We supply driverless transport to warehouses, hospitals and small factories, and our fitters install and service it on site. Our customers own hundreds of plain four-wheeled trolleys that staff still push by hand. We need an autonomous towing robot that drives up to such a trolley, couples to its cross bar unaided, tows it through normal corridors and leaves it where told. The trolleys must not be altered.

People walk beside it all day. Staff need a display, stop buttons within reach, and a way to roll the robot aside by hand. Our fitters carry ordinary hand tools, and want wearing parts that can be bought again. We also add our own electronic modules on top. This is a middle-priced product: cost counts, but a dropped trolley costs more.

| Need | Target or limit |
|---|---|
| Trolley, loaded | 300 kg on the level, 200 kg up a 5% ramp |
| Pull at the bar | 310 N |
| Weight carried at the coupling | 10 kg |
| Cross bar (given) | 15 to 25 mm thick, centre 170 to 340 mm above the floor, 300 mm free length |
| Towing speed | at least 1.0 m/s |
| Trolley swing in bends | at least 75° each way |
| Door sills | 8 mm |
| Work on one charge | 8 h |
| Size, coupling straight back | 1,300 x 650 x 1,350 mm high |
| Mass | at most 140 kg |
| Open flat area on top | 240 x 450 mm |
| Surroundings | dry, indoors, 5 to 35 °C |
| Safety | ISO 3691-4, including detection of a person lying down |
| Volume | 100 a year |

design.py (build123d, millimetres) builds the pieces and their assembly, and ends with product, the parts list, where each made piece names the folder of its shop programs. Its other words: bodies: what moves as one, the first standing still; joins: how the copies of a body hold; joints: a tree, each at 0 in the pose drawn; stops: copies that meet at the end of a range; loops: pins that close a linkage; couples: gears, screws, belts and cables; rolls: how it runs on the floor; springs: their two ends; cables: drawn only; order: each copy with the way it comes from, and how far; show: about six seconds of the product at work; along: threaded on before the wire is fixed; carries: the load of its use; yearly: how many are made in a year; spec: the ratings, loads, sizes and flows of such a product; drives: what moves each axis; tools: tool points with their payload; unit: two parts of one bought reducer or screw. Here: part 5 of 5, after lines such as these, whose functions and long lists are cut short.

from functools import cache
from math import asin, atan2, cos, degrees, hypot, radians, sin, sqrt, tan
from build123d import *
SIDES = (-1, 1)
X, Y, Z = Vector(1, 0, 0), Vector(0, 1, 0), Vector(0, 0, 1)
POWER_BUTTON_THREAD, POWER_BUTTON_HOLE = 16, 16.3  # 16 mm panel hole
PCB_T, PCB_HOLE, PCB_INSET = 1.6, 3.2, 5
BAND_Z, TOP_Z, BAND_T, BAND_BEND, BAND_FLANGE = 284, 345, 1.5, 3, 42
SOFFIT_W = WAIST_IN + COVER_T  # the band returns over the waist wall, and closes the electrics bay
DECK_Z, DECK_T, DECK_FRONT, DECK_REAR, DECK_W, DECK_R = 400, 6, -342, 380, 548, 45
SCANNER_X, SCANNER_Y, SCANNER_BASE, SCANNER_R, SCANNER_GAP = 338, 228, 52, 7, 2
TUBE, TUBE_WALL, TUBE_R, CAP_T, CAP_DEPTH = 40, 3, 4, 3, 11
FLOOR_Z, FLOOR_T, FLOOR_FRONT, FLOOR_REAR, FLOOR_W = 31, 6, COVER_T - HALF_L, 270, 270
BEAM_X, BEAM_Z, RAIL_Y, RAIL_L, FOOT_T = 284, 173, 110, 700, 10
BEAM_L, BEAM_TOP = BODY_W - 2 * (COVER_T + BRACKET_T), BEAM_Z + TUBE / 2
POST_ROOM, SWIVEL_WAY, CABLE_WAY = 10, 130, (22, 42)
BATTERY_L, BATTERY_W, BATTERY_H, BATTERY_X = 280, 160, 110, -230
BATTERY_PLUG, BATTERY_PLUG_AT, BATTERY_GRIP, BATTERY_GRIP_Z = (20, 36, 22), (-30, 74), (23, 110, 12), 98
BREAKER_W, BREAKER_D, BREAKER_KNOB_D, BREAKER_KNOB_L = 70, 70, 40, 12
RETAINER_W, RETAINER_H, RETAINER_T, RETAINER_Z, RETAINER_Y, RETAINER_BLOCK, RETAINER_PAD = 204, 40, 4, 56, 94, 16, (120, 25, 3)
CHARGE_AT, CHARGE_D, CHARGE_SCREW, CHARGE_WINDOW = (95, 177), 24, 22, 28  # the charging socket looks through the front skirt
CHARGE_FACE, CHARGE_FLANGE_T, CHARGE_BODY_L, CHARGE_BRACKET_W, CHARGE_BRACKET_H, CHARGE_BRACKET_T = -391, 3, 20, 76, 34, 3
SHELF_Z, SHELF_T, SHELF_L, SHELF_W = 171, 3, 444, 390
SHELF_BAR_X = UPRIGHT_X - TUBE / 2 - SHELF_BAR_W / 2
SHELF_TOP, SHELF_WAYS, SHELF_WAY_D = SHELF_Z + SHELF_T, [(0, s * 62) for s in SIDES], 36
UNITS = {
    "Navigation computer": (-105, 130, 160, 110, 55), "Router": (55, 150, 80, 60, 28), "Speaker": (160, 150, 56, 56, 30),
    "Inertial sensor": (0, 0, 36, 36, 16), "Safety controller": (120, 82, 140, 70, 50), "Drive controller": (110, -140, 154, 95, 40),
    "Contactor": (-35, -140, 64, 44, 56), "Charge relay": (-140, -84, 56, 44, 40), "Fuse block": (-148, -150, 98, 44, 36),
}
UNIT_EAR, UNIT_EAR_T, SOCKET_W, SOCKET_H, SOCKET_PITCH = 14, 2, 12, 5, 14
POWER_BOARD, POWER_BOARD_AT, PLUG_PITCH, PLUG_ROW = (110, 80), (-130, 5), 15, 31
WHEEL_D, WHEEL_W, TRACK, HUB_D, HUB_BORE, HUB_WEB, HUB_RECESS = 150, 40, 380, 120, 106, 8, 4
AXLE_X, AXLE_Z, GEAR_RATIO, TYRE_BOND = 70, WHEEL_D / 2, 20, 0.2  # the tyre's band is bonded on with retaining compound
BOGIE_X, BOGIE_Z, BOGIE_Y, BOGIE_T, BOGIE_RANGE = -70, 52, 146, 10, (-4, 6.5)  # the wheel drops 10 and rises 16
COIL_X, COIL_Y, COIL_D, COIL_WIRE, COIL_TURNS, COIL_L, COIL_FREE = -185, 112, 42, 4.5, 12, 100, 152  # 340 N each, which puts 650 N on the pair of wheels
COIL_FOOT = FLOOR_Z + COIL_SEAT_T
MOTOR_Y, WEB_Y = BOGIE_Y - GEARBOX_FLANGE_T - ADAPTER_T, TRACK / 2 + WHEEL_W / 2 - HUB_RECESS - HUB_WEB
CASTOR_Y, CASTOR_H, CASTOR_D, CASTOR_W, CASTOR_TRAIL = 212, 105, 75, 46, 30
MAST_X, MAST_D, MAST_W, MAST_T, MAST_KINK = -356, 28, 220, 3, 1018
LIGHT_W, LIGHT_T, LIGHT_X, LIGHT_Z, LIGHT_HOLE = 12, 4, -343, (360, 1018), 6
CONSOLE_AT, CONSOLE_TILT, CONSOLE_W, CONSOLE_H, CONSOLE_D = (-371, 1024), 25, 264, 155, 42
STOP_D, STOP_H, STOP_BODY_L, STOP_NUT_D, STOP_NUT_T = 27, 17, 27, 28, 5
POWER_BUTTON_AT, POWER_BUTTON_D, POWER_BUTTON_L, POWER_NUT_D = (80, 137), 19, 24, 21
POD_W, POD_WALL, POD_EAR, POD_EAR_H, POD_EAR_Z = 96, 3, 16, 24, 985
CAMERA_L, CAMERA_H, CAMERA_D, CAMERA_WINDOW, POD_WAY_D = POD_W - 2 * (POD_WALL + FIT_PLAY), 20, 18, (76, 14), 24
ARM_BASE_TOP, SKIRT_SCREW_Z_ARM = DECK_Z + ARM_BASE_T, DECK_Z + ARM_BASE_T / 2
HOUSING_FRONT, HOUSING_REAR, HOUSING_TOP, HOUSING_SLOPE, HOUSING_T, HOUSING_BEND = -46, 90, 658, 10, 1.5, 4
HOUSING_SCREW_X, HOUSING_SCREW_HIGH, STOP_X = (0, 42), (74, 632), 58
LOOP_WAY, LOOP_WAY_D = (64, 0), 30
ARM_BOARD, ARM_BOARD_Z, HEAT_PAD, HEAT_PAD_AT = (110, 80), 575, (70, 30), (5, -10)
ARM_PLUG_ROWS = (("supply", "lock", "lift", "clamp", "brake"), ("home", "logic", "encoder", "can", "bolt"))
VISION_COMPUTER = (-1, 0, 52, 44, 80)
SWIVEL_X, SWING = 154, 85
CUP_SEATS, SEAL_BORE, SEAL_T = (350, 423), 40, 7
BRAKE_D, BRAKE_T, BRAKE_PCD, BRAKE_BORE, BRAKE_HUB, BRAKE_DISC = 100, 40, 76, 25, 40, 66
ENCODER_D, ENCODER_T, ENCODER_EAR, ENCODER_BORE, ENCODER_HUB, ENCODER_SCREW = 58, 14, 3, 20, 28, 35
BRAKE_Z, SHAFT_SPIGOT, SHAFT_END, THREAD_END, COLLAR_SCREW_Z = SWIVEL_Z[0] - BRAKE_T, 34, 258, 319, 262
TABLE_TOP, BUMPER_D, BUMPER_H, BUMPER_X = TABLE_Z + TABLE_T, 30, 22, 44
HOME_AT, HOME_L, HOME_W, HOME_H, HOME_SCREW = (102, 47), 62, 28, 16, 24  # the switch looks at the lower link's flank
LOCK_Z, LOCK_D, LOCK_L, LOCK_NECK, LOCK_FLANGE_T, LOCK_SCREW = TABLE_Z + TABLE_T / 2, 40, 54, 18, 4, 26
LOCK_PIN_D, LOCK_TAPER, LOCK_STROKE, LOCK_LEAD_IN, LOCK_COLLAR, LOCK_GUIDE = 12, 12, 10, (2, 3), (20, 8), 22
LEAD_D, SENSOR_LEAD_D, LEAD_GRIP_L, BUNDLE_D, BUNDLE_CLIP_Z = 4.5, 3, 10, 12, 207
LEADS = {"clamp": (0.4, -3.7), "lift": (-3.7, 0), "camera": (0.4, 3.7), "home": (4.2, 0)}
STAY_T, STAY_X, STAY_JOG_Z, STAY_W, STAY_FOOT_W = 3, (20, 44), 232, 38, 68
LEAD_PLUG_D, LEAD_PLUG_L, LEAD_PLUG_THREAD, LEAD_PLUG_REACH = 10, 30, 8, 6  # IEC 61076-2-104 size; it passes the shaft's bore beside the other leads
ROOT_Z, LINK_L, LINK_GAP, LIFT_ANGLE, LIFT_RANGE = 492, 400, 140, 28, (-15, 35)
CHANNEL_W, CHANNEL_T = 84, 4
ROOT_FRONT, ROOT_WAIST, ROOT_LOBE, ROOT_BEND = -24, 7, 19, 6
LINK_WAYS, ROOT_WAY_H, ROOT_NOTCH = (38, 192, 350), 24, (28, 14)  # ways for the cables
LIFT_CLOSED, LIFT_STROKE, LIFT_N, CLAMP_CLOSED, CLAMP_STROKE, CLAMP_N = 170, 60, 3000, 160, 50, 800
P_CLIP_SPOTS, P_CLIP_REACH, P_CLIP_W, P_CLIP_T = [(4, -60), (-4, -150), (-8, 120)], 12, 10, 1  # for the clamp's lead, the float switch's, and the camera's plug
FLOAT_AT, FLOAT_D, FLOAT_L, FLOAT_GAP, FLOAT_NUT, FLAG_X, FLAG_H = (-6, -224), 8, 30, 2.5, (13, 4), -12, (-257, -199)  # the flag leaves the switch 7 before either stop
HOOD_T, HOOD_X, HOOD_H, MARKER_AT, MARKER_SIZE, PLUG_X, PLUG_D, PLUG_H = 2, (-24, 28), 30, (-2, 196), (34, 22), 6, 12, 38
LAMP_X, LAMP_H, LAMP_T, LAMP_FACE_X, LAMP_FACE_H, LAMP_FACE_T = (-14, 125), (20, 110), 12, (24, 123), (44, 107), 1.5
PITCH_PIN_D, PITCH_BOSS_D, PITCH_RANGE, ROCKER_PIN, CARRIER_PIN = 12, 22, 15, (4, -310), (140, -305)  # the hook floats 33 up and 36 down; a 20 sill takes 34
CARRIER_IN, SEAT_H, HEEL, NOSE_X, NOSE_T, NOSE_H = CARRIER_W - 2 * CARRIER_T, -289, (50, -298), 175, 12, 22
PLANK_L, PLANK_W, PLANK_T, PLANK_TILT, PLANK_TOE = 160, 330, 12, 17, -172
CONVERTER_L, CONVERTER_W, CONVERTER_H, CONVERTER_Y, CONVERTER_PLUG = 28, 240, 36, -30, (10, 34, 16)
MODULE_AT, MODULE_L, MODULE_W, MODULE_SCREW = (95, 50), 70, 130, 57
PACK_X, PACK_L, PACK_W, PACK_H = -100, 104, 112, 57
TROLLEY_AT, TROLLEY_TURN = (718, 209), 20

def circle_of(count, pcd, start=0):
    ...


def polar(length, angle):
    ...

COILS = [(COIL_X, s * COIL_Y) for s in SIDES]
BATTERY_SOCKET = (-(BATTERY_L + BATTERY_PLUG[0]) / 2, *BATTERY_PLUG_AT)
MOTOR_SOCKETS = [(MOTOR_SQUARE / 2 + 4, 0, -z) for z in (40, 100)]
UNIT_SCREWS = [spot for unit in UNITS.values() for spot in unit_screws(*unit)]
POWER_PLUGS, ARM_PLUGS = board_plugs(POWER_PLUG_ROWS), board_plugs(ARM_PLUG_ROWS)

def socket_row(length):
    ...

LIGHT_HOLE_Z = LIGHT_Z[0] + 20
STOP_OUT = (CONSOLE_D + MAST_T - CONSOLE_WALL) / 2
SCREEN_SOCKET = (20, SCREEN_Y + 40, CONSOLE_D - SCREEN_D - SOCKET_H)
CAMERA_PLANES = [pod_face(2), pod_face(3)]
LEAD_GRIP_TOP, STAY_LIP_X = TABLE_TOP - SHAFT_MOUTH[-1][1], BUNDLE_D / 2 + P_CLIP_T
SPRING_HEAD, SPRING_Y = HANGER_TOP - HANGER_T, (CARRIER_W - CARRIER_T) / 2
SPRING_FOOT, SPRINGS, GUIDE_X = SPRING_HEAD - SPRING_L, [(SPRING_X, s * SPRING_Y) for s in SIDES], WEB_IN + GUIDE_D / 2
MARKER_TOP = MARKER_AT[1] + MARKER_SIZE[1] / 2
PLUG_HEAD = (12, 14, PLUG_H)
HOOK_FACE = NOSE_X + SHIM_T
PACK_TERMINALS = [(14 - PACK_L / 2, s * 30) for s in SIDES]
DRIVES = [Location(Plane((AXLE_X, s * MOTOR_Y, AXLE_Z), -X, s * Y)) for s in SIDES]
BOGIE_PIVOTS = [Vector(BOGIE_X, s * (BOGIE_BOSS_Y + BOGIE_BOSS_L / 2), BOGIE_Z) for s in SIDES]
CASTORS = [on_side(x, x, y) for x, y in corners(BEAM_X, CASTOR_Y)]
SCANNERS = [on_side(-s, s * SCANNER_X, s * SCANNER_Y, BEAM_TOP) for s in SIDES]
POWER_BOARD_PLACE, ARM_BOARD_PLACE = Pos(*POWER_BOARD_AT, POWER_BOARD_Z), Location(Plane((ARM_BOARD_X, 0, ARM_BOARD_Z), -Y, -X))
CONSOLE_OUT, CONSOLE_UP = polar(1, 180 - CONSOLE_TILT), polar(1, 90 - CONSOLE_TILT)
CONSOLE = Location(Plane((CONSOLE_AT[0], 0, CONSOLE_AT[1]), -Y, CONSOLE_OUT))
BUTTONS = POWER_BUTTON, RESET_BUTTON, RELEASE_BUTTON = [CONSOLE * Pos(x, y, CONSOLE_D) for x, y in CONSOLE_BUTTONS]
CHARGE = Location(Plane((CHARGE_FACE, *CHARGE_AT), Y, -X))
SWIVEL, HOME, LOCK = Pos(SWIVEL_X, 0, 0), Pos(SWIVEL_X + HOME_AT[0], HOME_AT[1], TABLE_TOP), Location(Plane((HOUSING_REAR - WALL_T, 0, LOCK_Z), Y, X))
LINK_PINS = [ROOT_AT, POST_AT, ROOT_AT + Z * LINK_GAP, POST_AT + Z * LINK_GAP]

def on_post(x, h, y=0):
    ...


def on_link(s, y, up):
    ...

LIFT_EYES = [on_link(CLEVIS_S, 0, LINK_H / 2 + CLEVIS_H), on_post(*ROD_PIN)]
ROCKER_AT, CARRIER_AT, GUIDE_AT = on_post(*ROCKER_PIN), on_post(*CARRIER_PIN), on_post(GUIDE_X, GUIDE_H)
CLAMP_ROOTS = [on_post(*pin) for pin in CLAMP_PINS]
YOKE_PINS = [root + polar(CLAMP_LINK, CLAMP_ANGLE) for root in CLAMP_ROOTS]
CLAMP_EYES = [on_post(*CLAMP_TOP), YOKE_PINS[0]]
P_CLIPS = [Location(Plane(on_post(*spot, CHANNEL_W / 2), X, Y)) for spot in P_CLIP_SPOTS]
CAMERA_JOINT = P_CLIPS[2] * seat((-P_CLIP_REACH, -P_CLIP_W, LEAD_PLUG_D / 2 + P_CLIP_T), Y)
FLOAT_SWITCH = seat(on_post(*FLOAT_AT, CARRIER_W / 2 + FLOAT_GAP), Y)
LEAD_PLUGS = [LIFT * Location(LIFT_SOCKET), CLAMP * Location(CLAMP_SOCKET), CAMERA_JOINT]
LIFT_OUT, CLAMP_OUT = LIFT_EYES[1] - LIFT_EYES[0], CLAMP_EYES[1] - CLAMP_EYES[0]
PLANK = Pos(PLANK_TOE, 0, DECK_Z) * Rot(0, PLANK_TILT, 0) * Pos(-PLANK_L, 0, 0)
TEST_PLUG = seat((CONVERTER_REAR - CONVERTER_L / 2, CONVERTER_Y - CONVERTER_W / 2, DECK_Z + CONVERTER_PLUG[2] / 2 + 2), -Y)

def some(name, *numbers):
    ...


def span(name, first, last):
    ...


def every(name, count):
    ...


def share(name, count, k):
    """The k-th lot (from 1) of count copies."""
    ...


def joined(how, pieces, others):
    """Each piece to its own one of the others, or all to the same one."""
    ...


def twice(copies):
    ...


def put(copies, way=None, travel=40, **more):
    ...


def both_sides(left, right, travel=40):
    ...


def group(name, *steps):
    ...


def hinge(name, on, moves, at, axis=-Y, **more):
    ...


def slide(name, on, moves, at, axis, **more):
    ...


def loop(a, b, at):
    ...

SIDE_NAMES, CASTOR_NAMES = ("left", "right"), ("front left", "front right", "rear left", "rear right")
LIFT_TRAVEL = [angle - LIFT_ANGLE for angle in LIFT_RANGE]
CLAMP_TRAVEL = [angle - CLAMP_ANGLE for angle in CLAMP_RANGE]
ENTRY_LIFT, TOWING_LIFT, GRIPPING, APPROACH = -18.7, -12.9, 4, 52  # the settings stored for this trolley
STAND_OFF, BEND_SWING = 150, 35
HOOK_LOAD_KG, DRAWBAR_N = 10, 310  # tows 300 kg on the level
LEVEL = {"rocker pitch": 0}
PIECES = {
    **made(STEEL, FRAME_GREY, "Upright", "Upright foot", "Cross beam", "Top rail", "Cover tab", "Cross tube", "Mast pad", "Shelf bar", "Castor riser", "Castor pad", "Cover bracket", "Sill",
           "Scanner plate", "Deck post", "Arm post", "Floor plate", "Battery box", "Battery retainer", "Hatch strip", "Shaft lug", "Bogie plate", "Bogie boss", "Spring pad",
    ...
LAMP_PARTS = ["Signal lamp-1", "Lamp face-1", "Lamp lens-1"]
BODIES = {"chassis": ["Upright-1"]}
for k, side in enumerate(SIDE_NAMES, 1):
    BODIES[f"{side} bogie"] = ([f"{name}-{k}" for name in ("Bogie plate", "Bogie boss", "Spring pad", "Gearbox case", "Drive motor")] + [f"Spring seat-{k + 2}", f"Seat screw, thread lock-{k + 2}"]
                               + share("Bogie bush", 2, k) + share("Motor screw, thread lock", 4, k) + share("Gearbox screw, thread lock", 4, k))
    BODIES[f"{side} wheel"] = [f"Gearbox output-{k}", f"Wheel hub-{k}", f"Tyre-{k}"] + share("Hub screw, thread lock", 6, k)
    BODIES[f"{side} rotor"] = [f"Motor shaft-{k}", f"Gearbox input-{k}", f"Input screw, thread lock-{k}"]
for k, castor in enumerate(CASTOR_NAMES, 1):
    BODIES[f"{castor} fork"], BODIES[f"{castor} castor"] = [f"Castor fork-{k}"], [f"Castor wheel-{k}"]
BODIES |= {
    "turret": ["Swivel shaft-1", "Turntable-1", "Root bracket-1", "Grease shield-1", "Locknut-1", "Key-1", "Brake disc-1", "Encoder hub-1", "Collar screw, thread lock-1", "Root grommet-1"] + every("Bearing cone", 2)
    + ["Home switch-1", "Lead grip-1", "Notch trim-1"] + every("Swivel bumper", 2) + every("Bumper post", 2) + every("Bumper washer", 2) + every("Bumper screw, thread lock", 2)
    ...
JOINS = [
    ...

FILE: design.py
    *joined("press", every("Link bush", 8), twice(every("Link boss", 4))),
    *joined("press", every("Pitch bush", 4), twice(["Rocker boss-1", "Carrier boss-1"])),
    *joined("press", every("Clamp bush", 8), some("Clamp link", 1, 2, 1, 2, 3, 4, 3, 4)),
    *joined("press", every("Shelf nut", len(UNIT_SCREWS)) + every("Standoff", 4), "Shelf-1"),
    *joined("press", span("Standoff", 5, 8), "Housing wall-1"),
    *joined("press", every("Band nut", 16), twice(twice(every("Side band", 2) + every("Band flange", 2)))),
    *joined("press", every("Mast nut", 2), "Mast front-1"),
    *joined("press", every("Handle nut", 2), "Mast back-1"),
    *joined("press", every("Grip", 2) + every("Handle plug", 2), "Handle-1"),
    *joined("press", every("Tube cap", 12), every("Top rail", 2) * 2 + every("Castor riser", 4) * 2),
    *joined("press", every("Console insert", 4), "Console shell-1"),  # knurled, and melted in with a hot iron
    *joined("press", every("Bearing cup", 2) + ["Shaft seal-1"], "Swivel housing-1"),
    *joined("press", ["Bearing cone-2", "Key-1", "Lead grip-1"], "Swivel shaft-1"),
    ["Test plug-1", "Test converter-1", "press"],  # pushed in by hand, and held by its contact springs
    *joined("snap", every("Link clip", 4) + every("Actuator clip", 2), every("Link pin", 4) + every("Actuator pin", 2)),
    *joined("snap", every("Pitch clip", 2) + every("Clamp clip", 6), ["Rocker pin-1", "Carrier pin-1"] + every("Clamp pin", 4) + every("Yoke pin", 2)),
    *joined("snap", every("Grommet", 4) + ["Root grommet-1", "Base grommet-1"], ["Top cover-1"] + 3 * ["Lower link-1"] + ["Root bracket-1", "Arm base-1"]),
    *joined("snap", every("Shelf grommet", 2) + ["Notch trim-1"], 2 * ["Shelf-1"] + ["Root bracket-1"]),
    ["Plug clip-1", "Lead plug-3", "clamp"],
    ["Retainer pad-1", "Battery retainer-1", "glue"],
    *joined("glue", every("Tyre", 2), every("Wheel hub", 2)),
    *joined("glue", every("Battery foam", 3), "Battery-1"),

    *joined("glue", every("Light strip", 2) + ["Thermal pad-1"], every("Mast side", 2) + ["Housing wall-1"]),
    *joined("rests", ["Test board-1", "Test converter-1", "Test battery-1"], "Deck-1"),
    ["Test board-1", "Test converter-1", "rests"],
    *joined("rests", every("Test weight", 6), "Trolley mat-1"),
]

# The bogies rock only over dips and sills.
JOINTS = []
for side, s, pivot in zip(SIDE_NAMES, SIDES, BOGIE_PIVOTS):
    JOINTS += [hinge(f"{side} bogie", "chassis", f"{side} bogie", pivot, range=list(BOGIE_RANGE), holds_by="load"),
               hinge(f"{side} wheel", f"{side} bogie", f"{side} wheel", (AXLE_X, s * TRACK / 2, AXLE_Z)),
               hinge(f"{side} rotor", f"{side} bogie", f"{side} rotor", (AXLE_X, s * MOTOR_Y, AXLE_Z))]
for castor, place in zip(CASTOR_NAMES, CASTORS):
    JOINTS += [hinge(f"{castor} swivel", "chassis", f"{castor} fork", place.position + Z * (CASTOR_H - 15), Z),
               hinge(f"{castor} castor", f"{castor} fork", f"{castor} castor", (place * Pos(CASTOR_TRAIL, 0, CASTOR_D / 2)).position)]
JOINTS += [
    # The trolley turns the swivel. It swings freely for tow bars 160 to 350 high (links at -8 to 20 degrees), and only those can be stored.
    # The lift goes lower to pass under a bar and higher to park, with the centre lock in. Before it lets a trolley go, the robot drops the bolt on to the rim
    # and steers by the encoder until the bolt's switch reports it home. The coil holds the bolt out, so it stays in without power.
    hinge("swivel", "chassis", "turret", (SWIVEL_X, 0, CUP_SEATS[1]), Z, range=[-SWING, SWING], after={"lift": TOWING_LIFT, "centre lock": LOCK_STROKE}, holds_by=["Swivel brake-1", "Brake disc-1"]),
    slide("centre lock", "chassis", "lock plunger", LOCK.position, -X, range=[0, LOCK_STROKE]),
    hinge("lift", "turret", "lower link", LINK_PINS[0], range=LIFT_TRAVEL),
    hinge("upper link pivot", "turret", "upper link", LINK_PINS[2]),
    hinge("post pivot", "lower link", "post", LINK_PINS[1]),
    hinge("lift actuator eye", "lower link", "lift case", LIFT_EYES[0]),
    slide("lift actuator stroke", "lift case", "lift rod", LIFT_EYES[0] + LIFT_OUT * 0.5, LIFT_OUT.normalized(), range=[LIFT_CLOSED - LIFT_OUT.length, LIFT_CLOSED + LIFT_STROKE - LIFT_OUT.length]),
    hinge("rocker pitch", "post", "rocker", ROCKER_AT, range=[-PITCH_RANGE, PITCH_RANGE]),
    hinge("carrier pitch", "rocker", "carrier", CARRIER_AT, Y),
    hinge("guide wheel", "carrier", "guide wheel", GUIDE_AT),
    hinge("clamp", "carrier", "upper clamp link", CLAMP_ROOTS[0], range=CLAMP_TRAVEL, after=LEVEL),
    hinge("lower clamp pivot", "carrier", "lower clamp link", CLAMP_ROOTS[1]),
    hinge("yoke pivot", "upper clamp link", "yoke", YOKE_PINS[0]),
    hinge("clamp actuator eye", "carrier", "clamp case", CLAMP_EYES[0]),
    slide("clamp actuator stroke", "clamp case", "clamp rod", CLAMP_EYES[0] + CLAMP_OUT * 0.6, CLAMP_OUT.normalized(), range=[CLAMP_CLOSED - CLAMP_OUT.length, CLAMP_CLOSED + CLAMP_STROKE - CLAMP_OUT.length]),
    # The trolley has no joint with the robot: it rolls on its own wheels, and follows only while it is gripped
    {"name": "trolley", "type": "turn-slide", "on": "chassis", "moves": "trolley", "at": [SWIVEL_X + APPROACH, 0, 0], "axis": list(X), "about": list(Z),
     "range": {"slide": [-80, 600], "turn": [-TROLLEY_TURN, BEND_SWING - TROLLEY_TURN]}, "loose": True},
]


def bogie_steps(k, out):
    return [
        group(f"drive {k}", put([f"Gearbox case-{k}", f"Gearbox input-{k}", f"Gearbox output-{k}"]),
              put([f"Drive motor-{k}", f"Motor shaft-{k}"], -out, 60), put(share("Motor screw, thread lock", 4, k), -out, 140), put(f"Input screw, thread lock-{k}", out.cross(X))),
        group(f"wheel {k}", put(f"Wheel hub-{k}"), put(f"Tyre-{k}", out, 60)),
        group(f"bogie {k}", put(f"Bogie plate-{k}"), put(f"Bogie boss-{k}", out, 60), put(f"Spring pad-{k}", -out, 60),
              *both_sides(f"Bogie bush-{2 * k - 1}", f"Bogie bush-{2 * k}"), put(f"@drive {k}", -out, 100), put(share("Gearbox screw, thread lock", 4, k), out))]


def castor_steps(k):
    return [put([f"Castor plate-{k}", f"Castor fork-{k}", f"Castor wheel-{k}"], -Z, 120), put(share("Castor screw, thread lock", 4, k), -Z, 120)]


def pinned(pin, clip, way=Z, travel=120):
    return [put(pin, -Y, travel), put(clip, way, 30)]


def clamp_link_steps(k):
    return group(f"clamp link {k}", put(f"Clamp link-{2 * k - 1}"), put(f"Clamp link tie-{k}", Y), put(f"Clamp link-{2 * k}", Y),
                 *both_sides(some("Clamp bush", 4 * k - 3, 4 * k - 1), some("Clamp bush", 4 * k - 2, 4 * k)))


def actuator_steps(axis, screw, out):
    return group(f"{axis.lower()} actuator", put([f"{axis} actuator {part}-1" for part in ("gearcase", "motor", "barrel", "rod")]), put(every(screw, 2), -out.normalized(), 60))


LINK_UP = polar(1, 90 + LIFT_ANGLE)
ORDER = [
    *bogie_steps(1, -Y), *bogie_steps(2, Y),
    put("Floor plate-1"), put(["Battery box-1"] + every("Shaft lug", 2) + every("Hatch strip", 2) + every("Retainer block", 2), Z, 150),
    put("Cross shaft-1", -Y, 400), put(every("Shaft set screw, thread lock", 2), Z), put(every("Bogie buffer", 4), Z),
    # Each bogie spring is tied short on the bench; the ties are cut once both its seats are screwed on.
    put(some("Spring seat", 1, 2), Z), put(some("Seat screw, thread lock", 1, 2), -Z), put(every("Bogie spring", 2), Z), put(some("Spring seat", 3, 4), Z),
    *both_sides("@bogie 1", "@bogie 2", 300), put(some("Seat screw, thread lock", 3, 4), Z),
    *both_sides("Shaft washer-1", "Shaft washer-2"), *both_sides("Shaft end screw, thread lock-1", "Shaft end screw, thread lock-2"),
    *both_sides("@wheel 1", "@wheel 2", 80), *both_sides(share("Hub screw, thread lock", 6, 1), share("Hub screw, thread lock", 6, 2)),
    group("frame", put(every("Upright", 4)), put(every("Upright foot", 4), -Z), put("Cross beam-1", -X, 60), put("Cross beam-2", X, 60), put("Shelf bar-1", X), put("Shelf bar-2", -X),
          put(every("Top rail", 2), Z, 60), put(every("Cross tube", 3) + ["Mast pad-1"], Z, 60), put(every("Deck post", 4) + every("Arm post", 6) + every("Cover tab", 4), Z),
          put(every("Castor riser", 4), -Z), put(every("Castor pad", 4), -Z), put(["Scanner plate-1", "Charge bracket-1"], -X, 60), put("Scanner plate-2", X, 60),
          *both_sides(some("Cover bracket", 1, 3), some("Cover bracket", 2, 4), 80), *both_sides("Sill-1", "Sill-2"),
          put(share("Tube cap", 2, 1), -X, 20), put(share("Tube cap", 2, 2), X, 20), *both_sides(share("Tube cap", 4, 2), share("Tube cap", 4, 3), 20),
          *[step for k in range(1, 5) for step in castor_steps(k)]),
    put("@frame", Z, 250), put(every("Floor screw, thread lock", 4), -Z, 25),
    group("battery", put("Battery-1"), *both_sides("Battery foam-1", "Battery foam-2"), put("Battery foam-3", Z)),
    group("retainer", put("Battery retainer-1"), put("Retainer pad-1", X)),
    put("@battery", -X, 340), put("@retainer", -X), put(every("Retainer screw, thread lock", 2), -X, 60),
    put(["Breaker-1", "Charge socket-1"], -X), put(every("Breaker screw", 2) + every("Socket screw", 2), -X),
    group("shelf", put("Shelf-1"), put(every("Shelf nut", len(UNIT_SCREWS)) + every("Standoff", 4), -Z), put(every("Shelf grommet", 2), Z),
          put([f"{name}-1" for name in UNITS] + ["Power board-1"], Z, 80),
          put(every("Unit screw", len(UNIT_SCREWS)) + every("Board screw", 4), Z, 80)),
    put("@shelf", -Y, 520), put(every("Shelf screw", 4), Z),

    group("mast front", put("Mast front-1"), put(every("Mast nut", 2), X)),
    group("mast back", put("Mast back-1"), put(every("Handle nut", 2), -X)),
    group("console", put("Console shell-1"), put(every("Console insert", 4), -CONSOLE_OUT), put("Emergency stop button-1", CONSOLE_UP),
          put("Button nut-1", path=[list(CONSOLE_UP * -30), list(CONSOLE_OUT * -50)]), put(["Power button-1", "Reset button-1", "Brake release button-1"], CONSOLE_OUT), put(every("Power button nut", 3), -CONSOLE_OUT),
          put("Touchscreen-1", -CONSOLE_OUT, 60), put(every("Screen screw", 4), -CONSOLE_OUT)),
    group("pod", put("Camera pod-1"), put("Depth camera-1", X, 70), put("Depth camera-2", X, 70), *both_sides(some("Camera screw", 1, 2), some("Camera screw", 3, 4))),
    group("mast", put("Mast foot-1"), put("@mast front", Z), put("@mast back", X), *both_sides("Mast side-1", "Mast side-2"), put("Console back-1", CONSOLE_OUT),
          *both_sides("Light strip-1", "Light strip-2"), put("@pod", -X, 60), put(every("Fitting screw", 2), -X, 70),
          put("@console", CONSOLE_OUT, 60), put(every("Console screw", 4), -CONSOLE_OUT, 70)),
    put("@mast", Z, 70), put(every("Mast screw, thread lock", 4), Z, 60),

    # The mast's leads, and those that go up to the arm, are plugged in on the shelf before the covers go on.
    *both_sides("Side panel-1", "Side panel-2", 100), put("Front cover-1", -X, 150), put("End cover-1", X, 150), put("Battery hatch-1", -X), put(every("Hatch screw", 4), -X),
    *both_sides(share("Skirt screw", 10, 1), share("Skirt screw", 10, 2)), put(every("Ledge screw", 8), Z, 90),
    put(every("Safety scanner", 2), Z, 120), put(every("Scanner screw", 4), Z, 90),
    put("Top cover-1", Z, 80), put(every("Top cover screw", 4) + ["Grommet-1"], Z),
    *[group(f"side band {k}", put(f"Side band-{k}"), put(share("Band nut", 4, k), path=[list(-20 * Z), list(-s * SOFFIT_W * Y)])) for k, s in enumerate(SIDES, 1)],
    *[group(f"end band {k}", put(f"End band-{k}"), put(f"Band flange-{k}", Z), put(share("Band nut", 4, k + 2), -Z, 70), put(f"Band soffit-{k}", -Z)) for k in (1, 2)],
    *both_sides("@side band 1", "@side band 2", 100), put("@end band 1", -X, 140), put("@end band 2", X, 140), put(every("Band screw", 16), Z),
    put("Deck-1", Z, 60), put(every("Deck screw", 4), Z),
    group("handle", put("Handle-1"), *both_sides("Grip-1", "Grip-2", 110), *both_sides("Handle plug-1", "Handle plug-2")),
    put(every("Handle saddle", 2), X), put("@handle", X), put(every("Handle screw", 2), X, 50),

    group("plinth", put("Plinth-1"), put("Plinth end-1", X)),
    # The shaft's seats are ground between centres after this weld, not before it
    group("turret", put("Turntable-1"), put("Swivel shaft-1", -Z), put(["Root bracket-1"] + every("Bumper post", 2), Z), put(["Root grommet-1", "Notch trim-1"], -X),
          put(every("Swivel bumper", 2), Z), put(every("Bumper washer", 2), Z), put(every("Bumper screw, thread lock", 2), Z)),
    # The arm's leads are drawn up the shaft by their plugs, one after another, gripped and clipped; their other ends go up through the base grommet,
    # with the leads of brake and encoder, before the base is lowered.
    group("arm base", put("Arm base-1"), put("Housing wall-1", Z), put(span("Standoff", 5, 8), X), put("Base grommet-1", Z),
          put("Swivel housing-1", Z, 120), put(every("Swivel screw, thread lock", 6), Z, 50), put(["Bearing cup-2", "Bearing cone-2"], Z, 50), put("Shaft seal-1", Z),
          put("@plinth", Z, 80), *both_sides(some("Plinth screw", 1, 2), some("Plinth screw", 3, 4)), put("@turret", Z, 220),
          put(["Bearing cup-1", "Bearing cone-1"], -Z, 110), put("Grease shield-1", -Z, 90), put("Locknut-1", -Z, 90), put("Key-1", X, 60),
          put(["Swivel brake-1", "Brake disc-1"], -Z, 70), put(some("Brake screw, thread lock", 2, 3), -Z, 70), put(["Swivel encoder-1", "Encoder hub-1"], -Z), put(every("Encoder screw", 2), -Z),
          put("Collar screw, thread lock-1", X), put("Lead stay-1", -Z), put(some("Brake screw, thread lock", 1, 4), -Z, 90),
          put("Lead grip-1", Z, 210), put("Bundle clip-1", -X), put("Clip screw, thread lock-4", -X)),
    put("@arm base", Z, 240), put(every("Arm bolt, thread lock", 6), Z, 70),
    put(["Lock solenoid-1", "Lock plunger-1"], -X, 80), put(every("Lock screw, thread lock", 2), -X, 80), put("Home switch-1", Z), put(every("Switch screw, thread lock", 2), Z),
    put("Vision computer-1", Z), put(span("Unit screw", len(UNIT_SCREWS) + 1, len(UNIT_SCREWS) + 2), Z, 100),
    put("Thermal pad-1", -X), put("Arm board-1", -X), put(span("Board screw", 5, 8), -X),

    actuator_steps("Lift", "Lift actuator screw", LIFT_OUT),
    group("lower link", put("Lower link-1"), put(every("Link boss", 2), Y, 90), put(every("Clevis lug", 2), LINK_UP),
          *both_sides(some("Link bush", 1, 3), some("Link bush", 2, 4)), put(span("Grommet", 2, 4), LINK_UP),
          put("@lift actuator", LINK_UP, 60), *pinned("Actuator pin-1", "Actuator clip-1", travel=70)),
    group("upper link", put("Upper link-1"), put(some("Link boss", 3, 4), Y, 90), *both_sides(some("Link bush", 5, 7), some("Link bush", 6, 8))),
    put("@lower link", polar(1, LIFT_ANGLE), 200), *pinned("Link pin-1", "Link clip-1"), put("@upper link", Z, 80), *pinned("Link pin-3", "Link clip-3"),
    group("post plate", put("Post plate-1"), put(some("Clevis lug", 3, 4), -X)),
    group("post", put("Post-1"), put("@post plate", X, 60), put("Post tie-1", -X), put("Stop pad-1", X, 70), put(some("Post screw, thread lock", 3, 4), -X),
          put("Switch nut-1", X), put("Float switch-1", Y), put("Switch nut-2", Y),
          put("Marker camera-1", Z), put("Camera hood-1", Z), *both_sides("Hood screw, thread lock-1", "Hood screw, thread lock-2"), put("Camera plug-1", Z)),
    put("@post", X, 80), *pinned(some("Link pin", 2, 4), some("Link clip", 2, 4)), put("Actuator pin-2", Y, 90), put("Actuator clip-2", Z, 20),
    put(LAMP_PARTS, Y), put(every("Lamp screw", 2), Y), put("Lead plug-1", -LIFT_OUT.normalized(), 12),
    group("camera joint", put("Lead plug-3"), put("Plug clip-1", Z), put("Camera socket-1", Z)),
    put(["@camera joint"] + every("Cable clip", 2), Y), put(every("Clip screw, thread lock", 3), Y),

    clamp_link_steps(1), clamp_link_steps(2), actuator_steps("Clamp", "Actuator screw", CLAMP_OUT),
    group("yoke", put("Yoke block-1"), put("Yoke bar-1", X), *both_sides("Yoke jaw-1", "Yoke jaw-2"), put(["@clamp link 1", "@clamp link 2"], -X, 60),
          put("@clamp actuator", Z), *pinned(every("Yoke pin", 2), some("Clamp clip", 5, 6), -X, 70)),
    group("carrier", put("Carrier cheek-1"), put(["Carrier web-1", "Carrier nose-1", "Carrier boss-1"], Y, 70), put("Carrier cheek-2", Y), *both_sides("Pitch bush-3", "Pitch bush-4"),
          put("@yoke", X, 60), put(every("Eye spacer", 2), Z, 50), put("Guide wheel-1", -X), put(some("Eye spacer", 3, 4), -X), *pinned(every("Clamp pin", 4), every("Clamp clip", 4), -X, 90),
          put(every("Hook spacer", 2), X), put("Hook-1", X), put(every("Hook screw, thread lock", 2), X)),
    # The springs are hooked to their hanger on the bench; the hanger is screwed to the post while the gripper is held up.
    group("hanger", put("Spring hanger-1"), put("Guide keeper-1", X)),
    group("gripper", put("Rocker-1"), put("Rocker boss-1", Y, 90), *both_sides("Pitch bush-1", "Pitch bush-2"),
          put("@carrier", Z, 70), *pinned("Carrier pin-1", "Pitch clip-2", -Z), put(every("Return spring", 2), Z), put("@hanger", Z, 200)),
    put("@gripper", X, 70), *pinned("Rocker pin-1", "Pitch clip-1", -Z), put(some("Post screw, thread lock", 1, 2), -X), put("Lead plug-2", CLAMP_OUT.normalized(), 12),

    group("housing", put("Housing cover-1"), *both_sides("Housing side-1", "Housing side-2"), put("Emergency stop button-2", Z), put("Button nut-2", -Z)),
    put("@housing", Z, 280), *both_sides(share("Housing screw", 3, 1), share("Housing screw", 3, 2)),
    group("test board", put("Test board-1"), put("Test module-1", Z), put(every("Module screw", 2), polar(1, 90 - PLANK_TILT))),
    put(["Test converter-1", "Test battery-1"], Z, 80), put("Test plug-1", -Y), put("@test board", Z, 80),
    group("trolley", put(["Trolley platform-1", "Trolley handle-1", "Trolley mat-1"] + every("Trolley wheel", 4) + every("Trolley tyre", 4) + every("Trolley hinge", 2) + every("Trolley bolt", 16)),
          put(every("Test weight", 6), Z, 200)),
    put("@trolley", X, 300),
]


def run(body, d, *points):
    """A cable's way along straight lines on one body, with each corner rounded to four diameters."""
    points = [Vector(p) for p in points]
    ways = [(b - a).normalized() for a, b in zip(points, points[1:])]
    stations = [(points[0], ways[0])]
    for corner, before, after in zip(points[1:], ways, ways[1:]):
        lead = 4 * d * tan(radians(before.get_angle(after)) / 2)
        stations += [(corner - before * lead, before), (corner + after * lead, after)]
    return [station(body, *s) for s in stations + [(points[-1], ways[-1])]]


def station(body, point, way):
    return [body, [round(v, 1) for v in Vector(point)], [round(v, 2) for v in Vector(way).normalized()]]


def cable(d, *points, finish="black rubber", then=()):
    """A run on the chassis, and the stations that follow it across joints."""
    return {"d": d, "finish": finish, "through": run("chassis", d, *points) + list(then)}


def socket(unit, k):
    x, y, length, _, height = UNITS[unit]
    return Vector(x + socket_row(length)[k], y, SHELF_TOP + height + SOCKET_H)


def at(place, *point):
    return (place * Pos(*point)).position


def power_plug(name):
    return at(POWER_BOARD_PLACE, *POWER_PLUGS[name], PCB_T)


def rising(start, z):
    """Straight up from a socket to the level at which the cable crosses the bay."""
    return [start, Vector(start.X, start.Y, z)]


def arch(d, start, end, z, **more):
    return cable(d, *rising(start, z), *rising(end, z)[::-1], **more)


def from_battery(s, dz):
    """Sideways out of the quick-release socket behind the hatch, and past the mouth of the tunnel."""
    start = Vector(BATTERY_X, s * BATTERY_PLUG[1] / 2, FLOOR_Z + dz) + BATTERY_SOCKET
    return [start, Vector(start.X, s * (RETAINER_W / 2 + 6), start.Z)]


def from_breaker(y, z):
    return rising(Vector(FRONT_LANE_X, y, BEAM_TOP), z)


def from_arm_board(name, x):
    start = at(ARM_BOARD_PLACE, *ARM_PLUGS[name], PCB_T)
    return [start, Vector(x, start.Y, start.Z)]


def up_the_mast(start, z, y):
    """Over the waist wall, and up through the slot in the mast's foot."""
    return [*rising(start, z), (-215, y, z), (-265, y, MAST_LANE_Z), (MAST_LANE_X, y, MAST_LANE_Z)]


def in_cable_way(k, z):
    x, y = circle_of(6, 11)[k]
    return Vector(CABLE_WAY[0] + x, CABLE_WAY[1] + y, z)


def motor_cables(k, s):
    """Power with brake, and encoder: down through the shelf, and round into the motor in a bend that follows the bogie."""
    cables = []
    for d, spot, port, side, z in zip((7, 5), MOTOR_SOCKETS, (2 * k + 1, 2 * k + 2), (6, -7), MOTOR_LEVELS[k]):
        x, y = SHELF_WAYS[k][0], SHELF_WAYS[k][1] + s * side
        end = station(f"{SIDE_NAMES[k]} bogie", at(DRIVES[k], *spot) - X * 4, X)
        cables.append(cable(d, *rising(socket("Drive controller", port), z), (x, y, z), (x, y, SHELF_Z - 10), then=[end]))
    return cables


def down_from_the_housing(lane, dx, y):
    """Past the lock in a lane of its own, through the base grommet, and down between the cross tube and the brake."""
    x, beside = LOOP_WAY[0] + 2 - dx, SWIVEL_X - BRAKE_D / 2 - 8 - dx
    return [(*lane, LOCK_Z + LOCK_D / 2), (*lane, LOCK_Z - 10), (x, y, ARM_BASE_TOP + 10), (x, y, DECK_Z - 14), (beside, y, TOP_Z + 15)]


def through_the_swivel(name, d, start, lane):
    """Round under the swivel to the clip on its axis, and straight up to the grip: 236 of lead take the twist, 360 degrees a metre at the stops."""
    dx, y = LEADS[name]
    way, x, z = down_from_the_housing(lane, dx, y), SWIVEL_X + dx, SHELF_TOP + 8 - dx
    fixed = run("chassis", d, *start, *way, (way[-1][0], y, z), (x, y, z), (x, y, BUNDLE_CLIP_Z + P_CLIP_W / 2))
    return fixed + [station("turret", (x, y, LEAD_GRIP_TOP - depth), Z) for depth in (LEAD_GRIP_L, 0)]


def along_the_arm(name, start, lane, way, *rest):
    """Out of the shaft under the link's boss, round the root's web in a loop that gives what the lift takes, and on inside the lower link to its way out."""
    (dx, dy), bend, front, high = LEADS[name], 14, SWIVEL_X + ROOT_FRONT - 26, ROOT_Z + ROOT_WAY_H
    y, low = 1.3 * dy, LEAD_GRIP_TOP + bend
    root = run("turret", LEAD_D, (SWIVEL_X + dx - bend, y, low), (front, y, low), (front, y, high), (SWIVEL_X + ROOT_FRONT + CHANNEL_T, y, high))
    inside = [on_link(s, y, up) for s, up in ((LINK_WAYS[0] - 20, 22), (LINK_WAYS[0] - 8, 22), (LINK_WAYS[0] + 13, -6))]
    link = run("lower link", LEAD_D, *inside, *[on_link(*point) for point in way])
    return {"d": LEAD_D, "finish": "black rubber", "through": through_the_swivel(name, LEAD_D, start, lane) + root + link + list(rest)}


def out_by_the_post(ds, y):
    """Slants out of the link's last grommet toward the far side, under the lift actuator."""
    s = LINK_WAYS[2] + ds
    return [(s - 80, y, -6), (s - 8, y, -6), (s + 2, 8, 22)]


def into_plug(body, k):
    return station(body, at(LEAD_PLUGS[k], 0, 0, LEAD_PLUG_L), at(LEAD_PLUGS[k], 0, 0, 0) - at(LEAD_PLUGS[k], 0, 0, 1))


def through_clip(k, way):
    ends = [at(P_CLIPS[k], -P_CLIP_REACH, s * P_CLIP_W / 2, LEAD_D / 2 + P_CLIP_T) for s in SIDES]
    return [station("post", end, way) for end in sorted(ends, key=way.dot)]


def down_the_housing(name):
    """The upper row's leads pass between those of the lower row."""
    upper = name in ARM_PLUG_ROWS[1]
    start, corner = from_arm_board(name, HOUSING_LANE_X - 10 * upper)
    return [start, corner, Vector(corner.X, corner.Y + upper * PLUG_PITCH / 2, ARM_BOARD_Z - 55)]


def loose_wire(finish, *points):
    """A wire that lies in curves on the test gear."""
    points = [Vector(p) for p in points]
    ways = [b - a for a, b in zip(points[:1] + points, points[1:] + points[-1:])]
    ways = [Vector(way.X, way.Y, way.Z * (p.Z > DECK_Z + 6)) for p, way in zip(points, ways)]
    return {"d": 2.5, "finish": finish, "through": [station("chassis", *s) for s in zip(points, ways)]}


MAST_LANE_X, MAST_LANE_Z, FRONT_LANE_X, HOUSING_LANE_X = MAST_X + MAST_D / 2, 312, -BEAM_X - TUBE / 2 - 7, 58
MOTOR_LEVELS = ((268, 240), (298, 240))
RED = "#a3262a rubber"
PACK_POLES = [Vector(PACK_X + x, y, DECK_Z + PACK_H + 10) for x, y in PACK_TERMINALS]
VISION_SOCKETS = [Vector(VISION_COMPUTER[0], VISION_COMPUTER[1] + y, ARM_BASE_TOP + VISION_COMPUTER[4] + SOCKET_H) for y in socket_row(VISION_COMPUTER[2])]
DECK_LOOP = [(-120, -140), (-53, -125), (-30, -185), (8, -208), (48, -140), (88, -134), (111, -95), (84, -84), (40, -100), (-20, -96)]

# Rails
#   24 V main: battery, 65 Ah, switched on by the console's power button, through the 63 A breaker (the main switch, in the front
#       cover's window) on 10 mm2; every return comes back by the fuse block's negative bar. The thinner cables hold both their leads.
#   24 V charging: socket in the front skirt, 15 A on 2.5 mm2, through the charge relay and the block's 20 A fuse. The charger's pilot pole
#       closes the relay, so the socket is dead without a plug; its second contact bars the drives at the safety controller.
#   24 V drives: main through the contactor, 2 x 21 A rated and 2 x 40 A peak for seconds, to the drive controller.
#   24 V logic: main through the block's 3 A fuse, not switched by the contactor, to the drive controller (logic, precharge, wheel
#       brakes) and the arm board (5 V, 3.3 V and its switches), so that no count or angle is lost in a stop.
#   24 V power board: main through the block's 10 A fuse, on 1.5 mm2.
#   24 V arm: power board, 7.5 A fuse, through the contactor's second pole, to the arm board's bridges and coil switches.
#   24 V control: power board, fused: navigation computer 1.1 A, safety controller with scanners and contactor coil 0.7 A,
#       vision computer with marker camera and signal lamp 0.6 A, light strips 0.4 A.
#   12 V, 3 A converter on the power board: screen and router, 0.9 A.  5 V, 1 A converter: speaker.
# Drivers and inputs
#   Wheel motors, their brakes and encoders: drive controller; one power-and-brake cable and one encoder cable each.
#   Lift and clamp actuators: one 3.6 A bridge each on the arm board, with a shunt that senses the grip; Hall signals share the cable.
#   Swivel brake and centre lock: one low-side switch each on the arm board.  Swivel encoder: the arm board's serial input.
#   The lock's bolt switch, and the lift's home switch, which sets the Hall count: one input each on the arm board.
#   Depth cameras, inertial sensor and screen: navigation computer.  Marker camera: vision computer.  Both computers: router.
#   Signal lamp and float switch: the marker camera's output and input, on one lead that loops through the lamp.
#   Light strips: a low-side switch on the power board.
#   Stop buttons and scanners: two channels each to the safety controller. It stops in category 1: the motors brake on a watched ramp
#       that the tyres can pass, then safe torque off and the contactor drop. Only then do the wheel and swivel brakes close by their
#       springs; the actuators' screws hold the clamp shut, and a hexagon key winds it open.
#   Reset button: safety controller; nothing moves after a stop button until it is pressed.
#   Brake release button: hold-to-run, two channels to the safety controller, which lets the drive controller's safe brake outputs lift
#       the wheel brakes, with the torque off, only while it is held, no stop button is down and the wheels turn at under 0.5 m/s.
#       The robot shuts down at a tenth of its charge, which is kept for this. If the battery is flat, the main switch is turned off and a
#       24 V 5 Ah pack feeds the charging socket; its plug links the pilot pole to plus, and the relay's second contact bars only the torque.
CABLES = [
    cable(9, *from_battery(-1, 5), (-350, -125, BEAM_Z + 10), (-350, -BREAKER_W / 2, BEAM_Z + 10), finish=RED),
    cable(9, *from_battery(-1, -5), (FRONT_LANE_X, -133, 104), (FRONT_LANE_X, -133, 278), *rising(socket("Fuse block", 2), 278)[::-1]),
    arch(9, socket("Fuse block", 6), socket("Drive controller", 7), 292),
    cable(9, *from_breaker(-12, 272), *rising(socket("Contactor", 0), 272)[::-1], finish=RED),
    arch(9, socket("Contactor", 1), socket("Drive controller", 0), 284, finish=RED),
    cable(6, *from_breaker(-26, 280), (-205, -66, 280), *rising(socket("Fuse block", 3), 280)[::-1], finish=RED),
    arch(4, socket("Fuse block", 5), socket("Drive controller", 9), 300, finish=RED),
    arch(7, socket("Fuse block", 0), socket("Charge relay", 1), 262, finish=RED),
    arch(3, socket("Charge relay", 3), socket("Safety controller", 7), 260),
    arch(6, socket("Fuse block", 1), power_plug("supply"), 254, finish=RED),
    arch(5, power_plug("pole"), socket("Contactor", 2), 256),
    arch(5, power_plug("computer"), socket("Navigation computer", 10), 254),
    arch(5, power_plug("safety"), socket("Safety controller", 0), 250),
    arch(4, power_plug("router"), socket("Router", 0), 240),
    arch(4, power_plug("speaker"), socket("Speaker", 0), 234),
    arch(3, power_plug("light input"), socket("Navigation computer", 3), 246),
    arch(4, socket("Navigation computer", 4), socket("Speaker", 1), 282),
    arch(5, socket("Navigation computer", 8), socket("Router", 1), 256),
    arch(4, socket("Navigation computer", 7), socket("Inertial sensor", 0), 262),
    arch(5, socket("Navigation computer", 6), socket("Drive controller", 5), 278),
    arch(5, socket("Router", 4), socket("Safety controller", 3), 250),
    arch(4, socket("Safety controller", 1), socket("Contactor", 3), 256),
    cable(4, *rising(socket("Safety controller", 6), 246), *[(SHELF_BAR_X, -s * STAY_W, 246) for s in SIDES], *rising(socket("Drive controller", 8), 246)[::-1]),  # round behind the swivel
    cable(7, at(CHARGE, 0, 0, -CHARGE_BODY_L), (FRONT_LANE_X, *CHARGE_AT), (FRONT_LANE_X, CHARGE_AT[0], 248), (-270, 50, 248), *rising(socket("Charge relay", 0), 248)[::-1], finish=RED),
    *motor_cables(0, -1), *motor_cables(1, 1),
    *[cable(5, at(place, SCANNER_BASE / sqrt(8), SCANNER_BASE / sqrt(8), 13), (s * 285, s * 175, 206), (s * 215, s * 175, 264), *rising(socket("Safety controller", port), 266)[::-1])
      for s, place, port in zip(SIDES, SCANNERS, (2, 5))],

    # Up the mast
    *[cable(3, *start, (MAST_LANE_X, y, 900), (MAST_LANE_X, y / 2, 1030), at(CONSOLE, s * 20, 100, 10), at(place, 0, -POWER_BUTTON_THREAD / 2, 6 - POWER_BUTTON_L))
      for place, s, y, start in ((POWER_BUTTON, 1, -40, [*from_battery(1, 0), (FRONT_LANE_X, 108, 109), (FRONT_LANE_X, 108, 284), (FRONT_LANE_X, -40, 284), (MAST_LANE_X, -40, MAST_LANE_Z)]),
                                 (RESET_BUTTON, 1, -12, up_the_mast(socket("Safety controller", 8), 284, -12)), (RELEASE_BUTTON, -1, 6, up_the_mast(socket("Safety controller", 9), 290, 6)))],
    cable(4, *up_the_mast(socket("Safety controller", 4), 296, 36), (MAST_LANE_X, 36, 900), (MAST_LANE_X, 0, 1040), at(CONSOLE, 0, 100, STOP_OUT - 4), at(CONSOLE, 0, CONSOLE_H - STOP_BODY_L, STOP_OUT - 4)),
    *[cable(4, *up_the_mast(start, z, y), (MAST_LANE_X, y, 900), (MAST_LANE_X - 3, dy - SCREEN_SOCKET[0], 1030), at(CONSOLE * Pos(-dy, -10, -1), *SCREEN_SOCKET), at(CONSOLE * Pos(-dy, 0, 0), *SCREEN_SOCKET))
      for start, z, y, dy in ((power_plug("screen"), 268, -30, -3), (socket("Navigation computer", 2), 274, -24, 3))],
    *[cable(3.5, *up_the_mast(socket("Navigation computer", k), 262 + 6 * k, 22 + 6 * k), (MAST_LANE_X, 22 + 6 * k, 860), (MAST_LANE_X + 3, s * 4, 930), (MAST_LANE_X + 3, s * 4, POD_EAR_Z),
            (MAST_X - 8, s * 4, POD_EAR_Z), plane.offset(-CAMERA_D).origin + Y * s * 4) for k, (s, plane) in enumerate(zip(SIDES, CAMERA_PLANES))],
    *[cable(2.5, *up_the_mast(power_plug(f"{side} light"), 278, s * 50), (LIGHT_X, s * 50, LIGHT_HOLE_Z), (LIGHT_X, s * MAST_W / 2, LIGHT_HOLE_Z)) for side, s in zip(SIDE_NAMES, SIDES)],

    # Up into the housing
    cable(5, *rising(power_plug("arm"), 234), in_cable_way(0, 234), in_cable_way(0, 500), *from_arm_board("supply", 30)[::-1], finish=RED),
    cable(4, *rising(socket("Drive controller", 6), 284), in_cable_way(1, 284), in_cable_way(1, 540), *from_arm_board("can", 26)[::-1]),
    cable(4, *rising(socket("Safety controller", 4) + Y * 3, 286), in_cable_way(2, 286), in_cable_way(2, 560), (10, 30, 612), (STOP_X, 0, 612), (STOP_X, 0, HOUSING_TOP - STOP_BODY_L)),
    *[cable(d, *rising(start, z), in_cable_way(k, z), in_cable_way(k, 528), *rising(end, 528)[::-1])
      for d, start, z, k, end in zip((4, 5), (power_plug("vision"), socket("Router", 2)), (284, 264), (3, 4), VISION_SOCKETS)],
    cable(4, *rising(socket("Fuse block", 4), 290), in_cable_way(5, 290), in_cable_way(5, 550), *from_arm_board("logic", 20)[::-1], finish=RED),
    cable(3, *down_the_housing("brake"), *down_from_the_housing((52, -27), 4, -7.5), (92, -7.5, BRAKE_Z + 12), (SWIVEL_X - 0.4 * BRAKE_D, -0.3 * BRAKE_D, BRAKE_Z + 12)),
    cable(4, *down_the_housing("encoder"), *down_from_the_housing((59, 26), 4, 7.5), (92, 7.5, BRAKE_Z - 8), (SWIVEL_X - 0.4 * ENCODER_D, 0.3 * ENCODER_D, BRAKE_Z - 8)),
    *[cable(3, *rising(Vector(x, y * LOCK_D, LOCK_Z + 0.4 * LOCK_D), LOCK_Z + LOCK_D), *from_arm_board(name, x)[::-1]) for name, x, y in (("lock", 66, 0.3), ("bolt", 38, -0.3))],

    # Along the arm. Each of the three leads ends in a plug that passes the shaft, the notch and the grommets.
    {"d": SENSOR_LEAD_D, "finish": "black rubber", "through": through_the_swivel("home", SENSOR_LEAD_D, down_the_housing("home"), (52, 27))
     + run("turret", SENSOR_LEAD_D, *[at(SWIVEL, x, y, TABLE_TOP + 3) for x, y in ((8, 12), (16, 34), (60, 35))], at(HOME, -HOME_L / 2, -9, 4))},
    along_the_arm("lift", down_the_housing("lift"), (68, -25), [(LINK_WAYS[1] - 4, 0, -6), (LINK_WAYS[1], 2, 20)], into_plug("lift case", 0)),
    # Below its clip the clamp's lead hangs in a loop that takes up the gripper's float.
    along_the_arm("clamp", down_the_housing("clamp"), (59, -26), out_by_the_post(-2, -18), station("lower link", on_link(LINK_WAYS[2] - 2, 38, 30), Y + LINK_UP * -0.3),
                  station("post", on_post(-38, -18, 54), (0.6, 0, -1)),
                  *through_clip(0, -Z), station("post", on_post(14, -128, 54), (1, 0, -1.2)), station("carrier", on_post(84, -156, 40), (1, -0.8, 0)), into_plug("clamp case", 1)),
    along_the_arm("camera", rising(VISION_SOCKETS[2], 524) + [(68, 25, 524)], (68, 25), out_by_the_post(3, -13),
                  station("lower link", on_link(LINK_WAYS[2] + 12, 34, 34), Y + LINK_UP * 0.7), station("post", on_post(-22, 56, 49), Z), into_plug("post", 2)),
    {"d": LEAD_D, "finish": "black rubber", "through": run("post", LEAD_D, at(CAMERA_JOINT, 0, 0, -LEAD_PLUG_L), on_post(-20, 200, 48),
                                                           on_post(PLUG_X + PLUG_HEAD[0], MARKER_TOP + PLUG_H, 48), on_post(PLUG_X + PLUG_HEAD[0], MARKER_TOP + PLUG_H, PLUG_HEAD[1]))},
    {"d": LEAD_D, "finish": "black rubber", "through": [station("post", at(FLOAT_SWITCH, 0, 0, FLOAT_L), Y), station("post", on_post(-10, -206, 76), (-0.2, 0, 1)), *through_clip(1, Z),
                                                        station("post", on_post(8, -90, 45), (0.5, 0, 1)), station("post", on_post(22, LAMP_H[0], (CHANNEL_W + LAMP_T) / 2), Z)]},
    {"d": 3, "finish": "black rubber", "through": run("post", 3, on_post(12, MARKER_TOP - MARKER_SIZE[1], 30), on_post(12, 170, 30), on_post(34, 160, 34),
                                                      on_post(34, 140, (CHANNEL_W + LAMP_T) / 2), on_post(34, LAMP_H[1], (CHANNEL_W + LAMP_T) / 2))},

    # Test wiring on the deck
    *[loose_wire(finish, pole, pole + (10 + 3 * dx, -14, 10), (pole.X + 30 + 3 * dx, -72, 462), (-70 + dx, -82, 420), *[(x + dx, y - dx, DECK_Z + 1.5 + dx) for x, y in DECK_LOOP[::-1]], (-160, -150 + dx, 420),
                 at(PLANK, 110, -140 + dx, PLANK_T + 4), at(PLANK, 40 + dx, -100, PLANK_T + 16), at(PLANK, 30 + dx, 20, PLANK_T + 14), at(PLANK, 40 + dx, 110, PLANK_T + 12),
                 at(PLANK, MODULE_AT[0] - 20 + 4 * dx, MODULE_AT[1] + 48, PLANK_T + 10))
      for finish, pole, dx in zip((RED, "black rubber"), PACK_POLES, (0, 3))],
    *[loose_wire(finish, at(TEST_PLUG, dx - 1.5, 0, CONVERTER_PLUG[1]), (-296 + dx, -204, 416), (-280 + dx, -190, 450), at(PLANK, 60 + dx, -140, PLANK_T + 14),
                 at(PLANK, 138 + dx, -60, PLANK_T + 6), at(PLANK, 146 + dx, 100, PLANK_T + 10), at(PLANK, MODULE_AT[0] + 10 + 4 * dx, MODULE_AT[1] + 48, PLANK_T + 10))
      for finish, dx in ((RED, 0), ("black rubber", 3))],
]

product = {
    "name": "Autonomous trolley-towing robot",
    "yearly": 100,
    "pieces": PIECES,
    "bodies": BODIES,
    "joins": JOINS,
    "joints": JOINTS,
    "loops": [loop("upper link", "post", LINK_PINS[3]), loop("lift rod", "post", LIFT_EYES[1]), loop("lower clamp link", "yoke", YOKE_PINS[1]), loop("clamp rod", "yoke", YOKE_PINS[0]),
              {**loop("post", "guide wheel", GUIDE_AT), "type": "slot", "along": list(Z)}],
    "couples": [{"follows": f"{side} rotor", "drive": f"{side} wheel", "ratio": GEAR_RATIO, "between": [f"Gearbox input-{k}", f"Gearbox output-{k}"], "unit": True} for k, side in enumerate(SIDE_NAMES, 1)],
    "stops": [
        *[{"joint": f"{side} bogie", "at": at, "between": [f"Bogie plate-{k}", buffer]} for k, side in enumerate(SIDE_NAMES, 1) for at, buffer in zip(BOGIE_RANGE[::-1], share("Bogie buffer", 2, k))],
        *[{"joint": "swivel", "at": s * SWING, "between": [bumper, "Housing wall-1"]} for s, bumper in zip(SIDES, every("Swivel bumper", 2))],
        *[{"joint": "centre lock", "at": at, "between": ["Lock plunger-1", "Lock solenoid-1"]} for at in (0, LOCK_STROKE)],
        *[{"joint": "rocker pitch", "at": s * PITCH_RANGE, "between": ["Rocker-1", "Stop pad-1"]} for s in SIDES],
    ],
    "springs": [{"copy": spring, "from": ["carrier", list(on_post(x, SPRING_FOOT, y))], "to": ["post", list(on_post(x, SPRING_HEAD, y))]} for spring, (x, y) in zip(every("Return spring", 2), SPRINGS)]
    + [{"copy": spring, "from": ["chassis", [x, y, COIL_FOOT]], "to": [f"{side} bogie", [x, y, COIL_FOOT + COIL_L]]} for spring, side, (x, y) in zip(every("Bogie spring", 2), SIDE_NAMES, COILS)],
    "rolls": {"along": list(-X), "wheels": [[f"{side} wheel", f"Tyre-{k}"] for k, side in enumerate(SIDE_NAMES, 1)] + [[f"{castor} castor", f"Castor wheel-{k}"] for k, castor in enumerate(CASTOR_NAMES, 1)]},
    "drives": [
        *[{"joint": f"{side} wheel", "by": [f"Drive motor-{k}", f"Motor shaft-{k}"], "rated": 23, "peak": 44, "speed": 900, "brake": True} for k, side in enumerate(SIDE_NAMES, 1)],
        # Lift and clamp have no brake: their screws lock themselves. Their ratings hold where the lever is shortest
        {"joint": "lift", "by": ["Lift actuator barrel-1", "Lift actuator rod-1"], "rated": 147, "peak": 160, "speed": 4.5, "brake": True},
        {"joint": "clamp", "by": ["Clamp actuator barrel-1", "Clamp actuator rod-1"], "rated": 20, "peak": 22, "speed": 12, "brake": True},
        {"joint": "centre lock", "by": ["Lock solenoid-1", "Lock plunger-1"], "rated": 40, "peak": 40, "speed": 60},
    ],
    "tools": [{"on": "Hook-1", "at": list(on_post(HOOK_FACE, SEAT_H)), "payload_kg": HOOK_LOAD_KG}],
    "cables": CABLES,
    "order": ORDER,
    "show": [
        {"move": {**LEVEL, "roll": STAND_OFF, "trolley.slide": STAND_OFF, "trolley.turn": -TROLLEY_TURN, "lift": ENTRY_LIFT, "clamp": CLAMP_TRAVEL[1]}, "seconds": 1.4},
        {"move": {"roll": -APPROACH, "trolley.slide": -APPROACH}, "seconds": 0.9},
        {"move": {"lift": TOWING_LIFT}, "seconds": 0.5},
        {"move": {**LEVEL, "clamp": GRIPPING, "centre lock": LOCK_STROKE}, "seconds": 0.8},
        {"move": {"roll": 400, "swivel": BEND_SWING, "trolley.turn": BEND_SWING - TROLLEY_TURN}, "seconds": 1.4},
        {"move": {"roll": 850, "swivel": 0, "trolley.turn": -TROLLEY_TURN}, "seconds": 1.3},
        {"move": {"centre lock": 0}, "seconds": 0.2},
    ],
    "carries": [{"on": ["Hook-1"], "newtons": HOOK_LOAD_KG * 10}, {"on": ["Hook-1"], "newtons": DRAWBAR_N, "way": list(X)}],
    # A shift is half towing (230 W), a quarter running empty (135 W) and a quarter standing (92 W); brake and lock coils are held at half voltage.
    "spec": {"grams": 125000, "volts": 24, "watts": 175, "run_hours": 8},
}
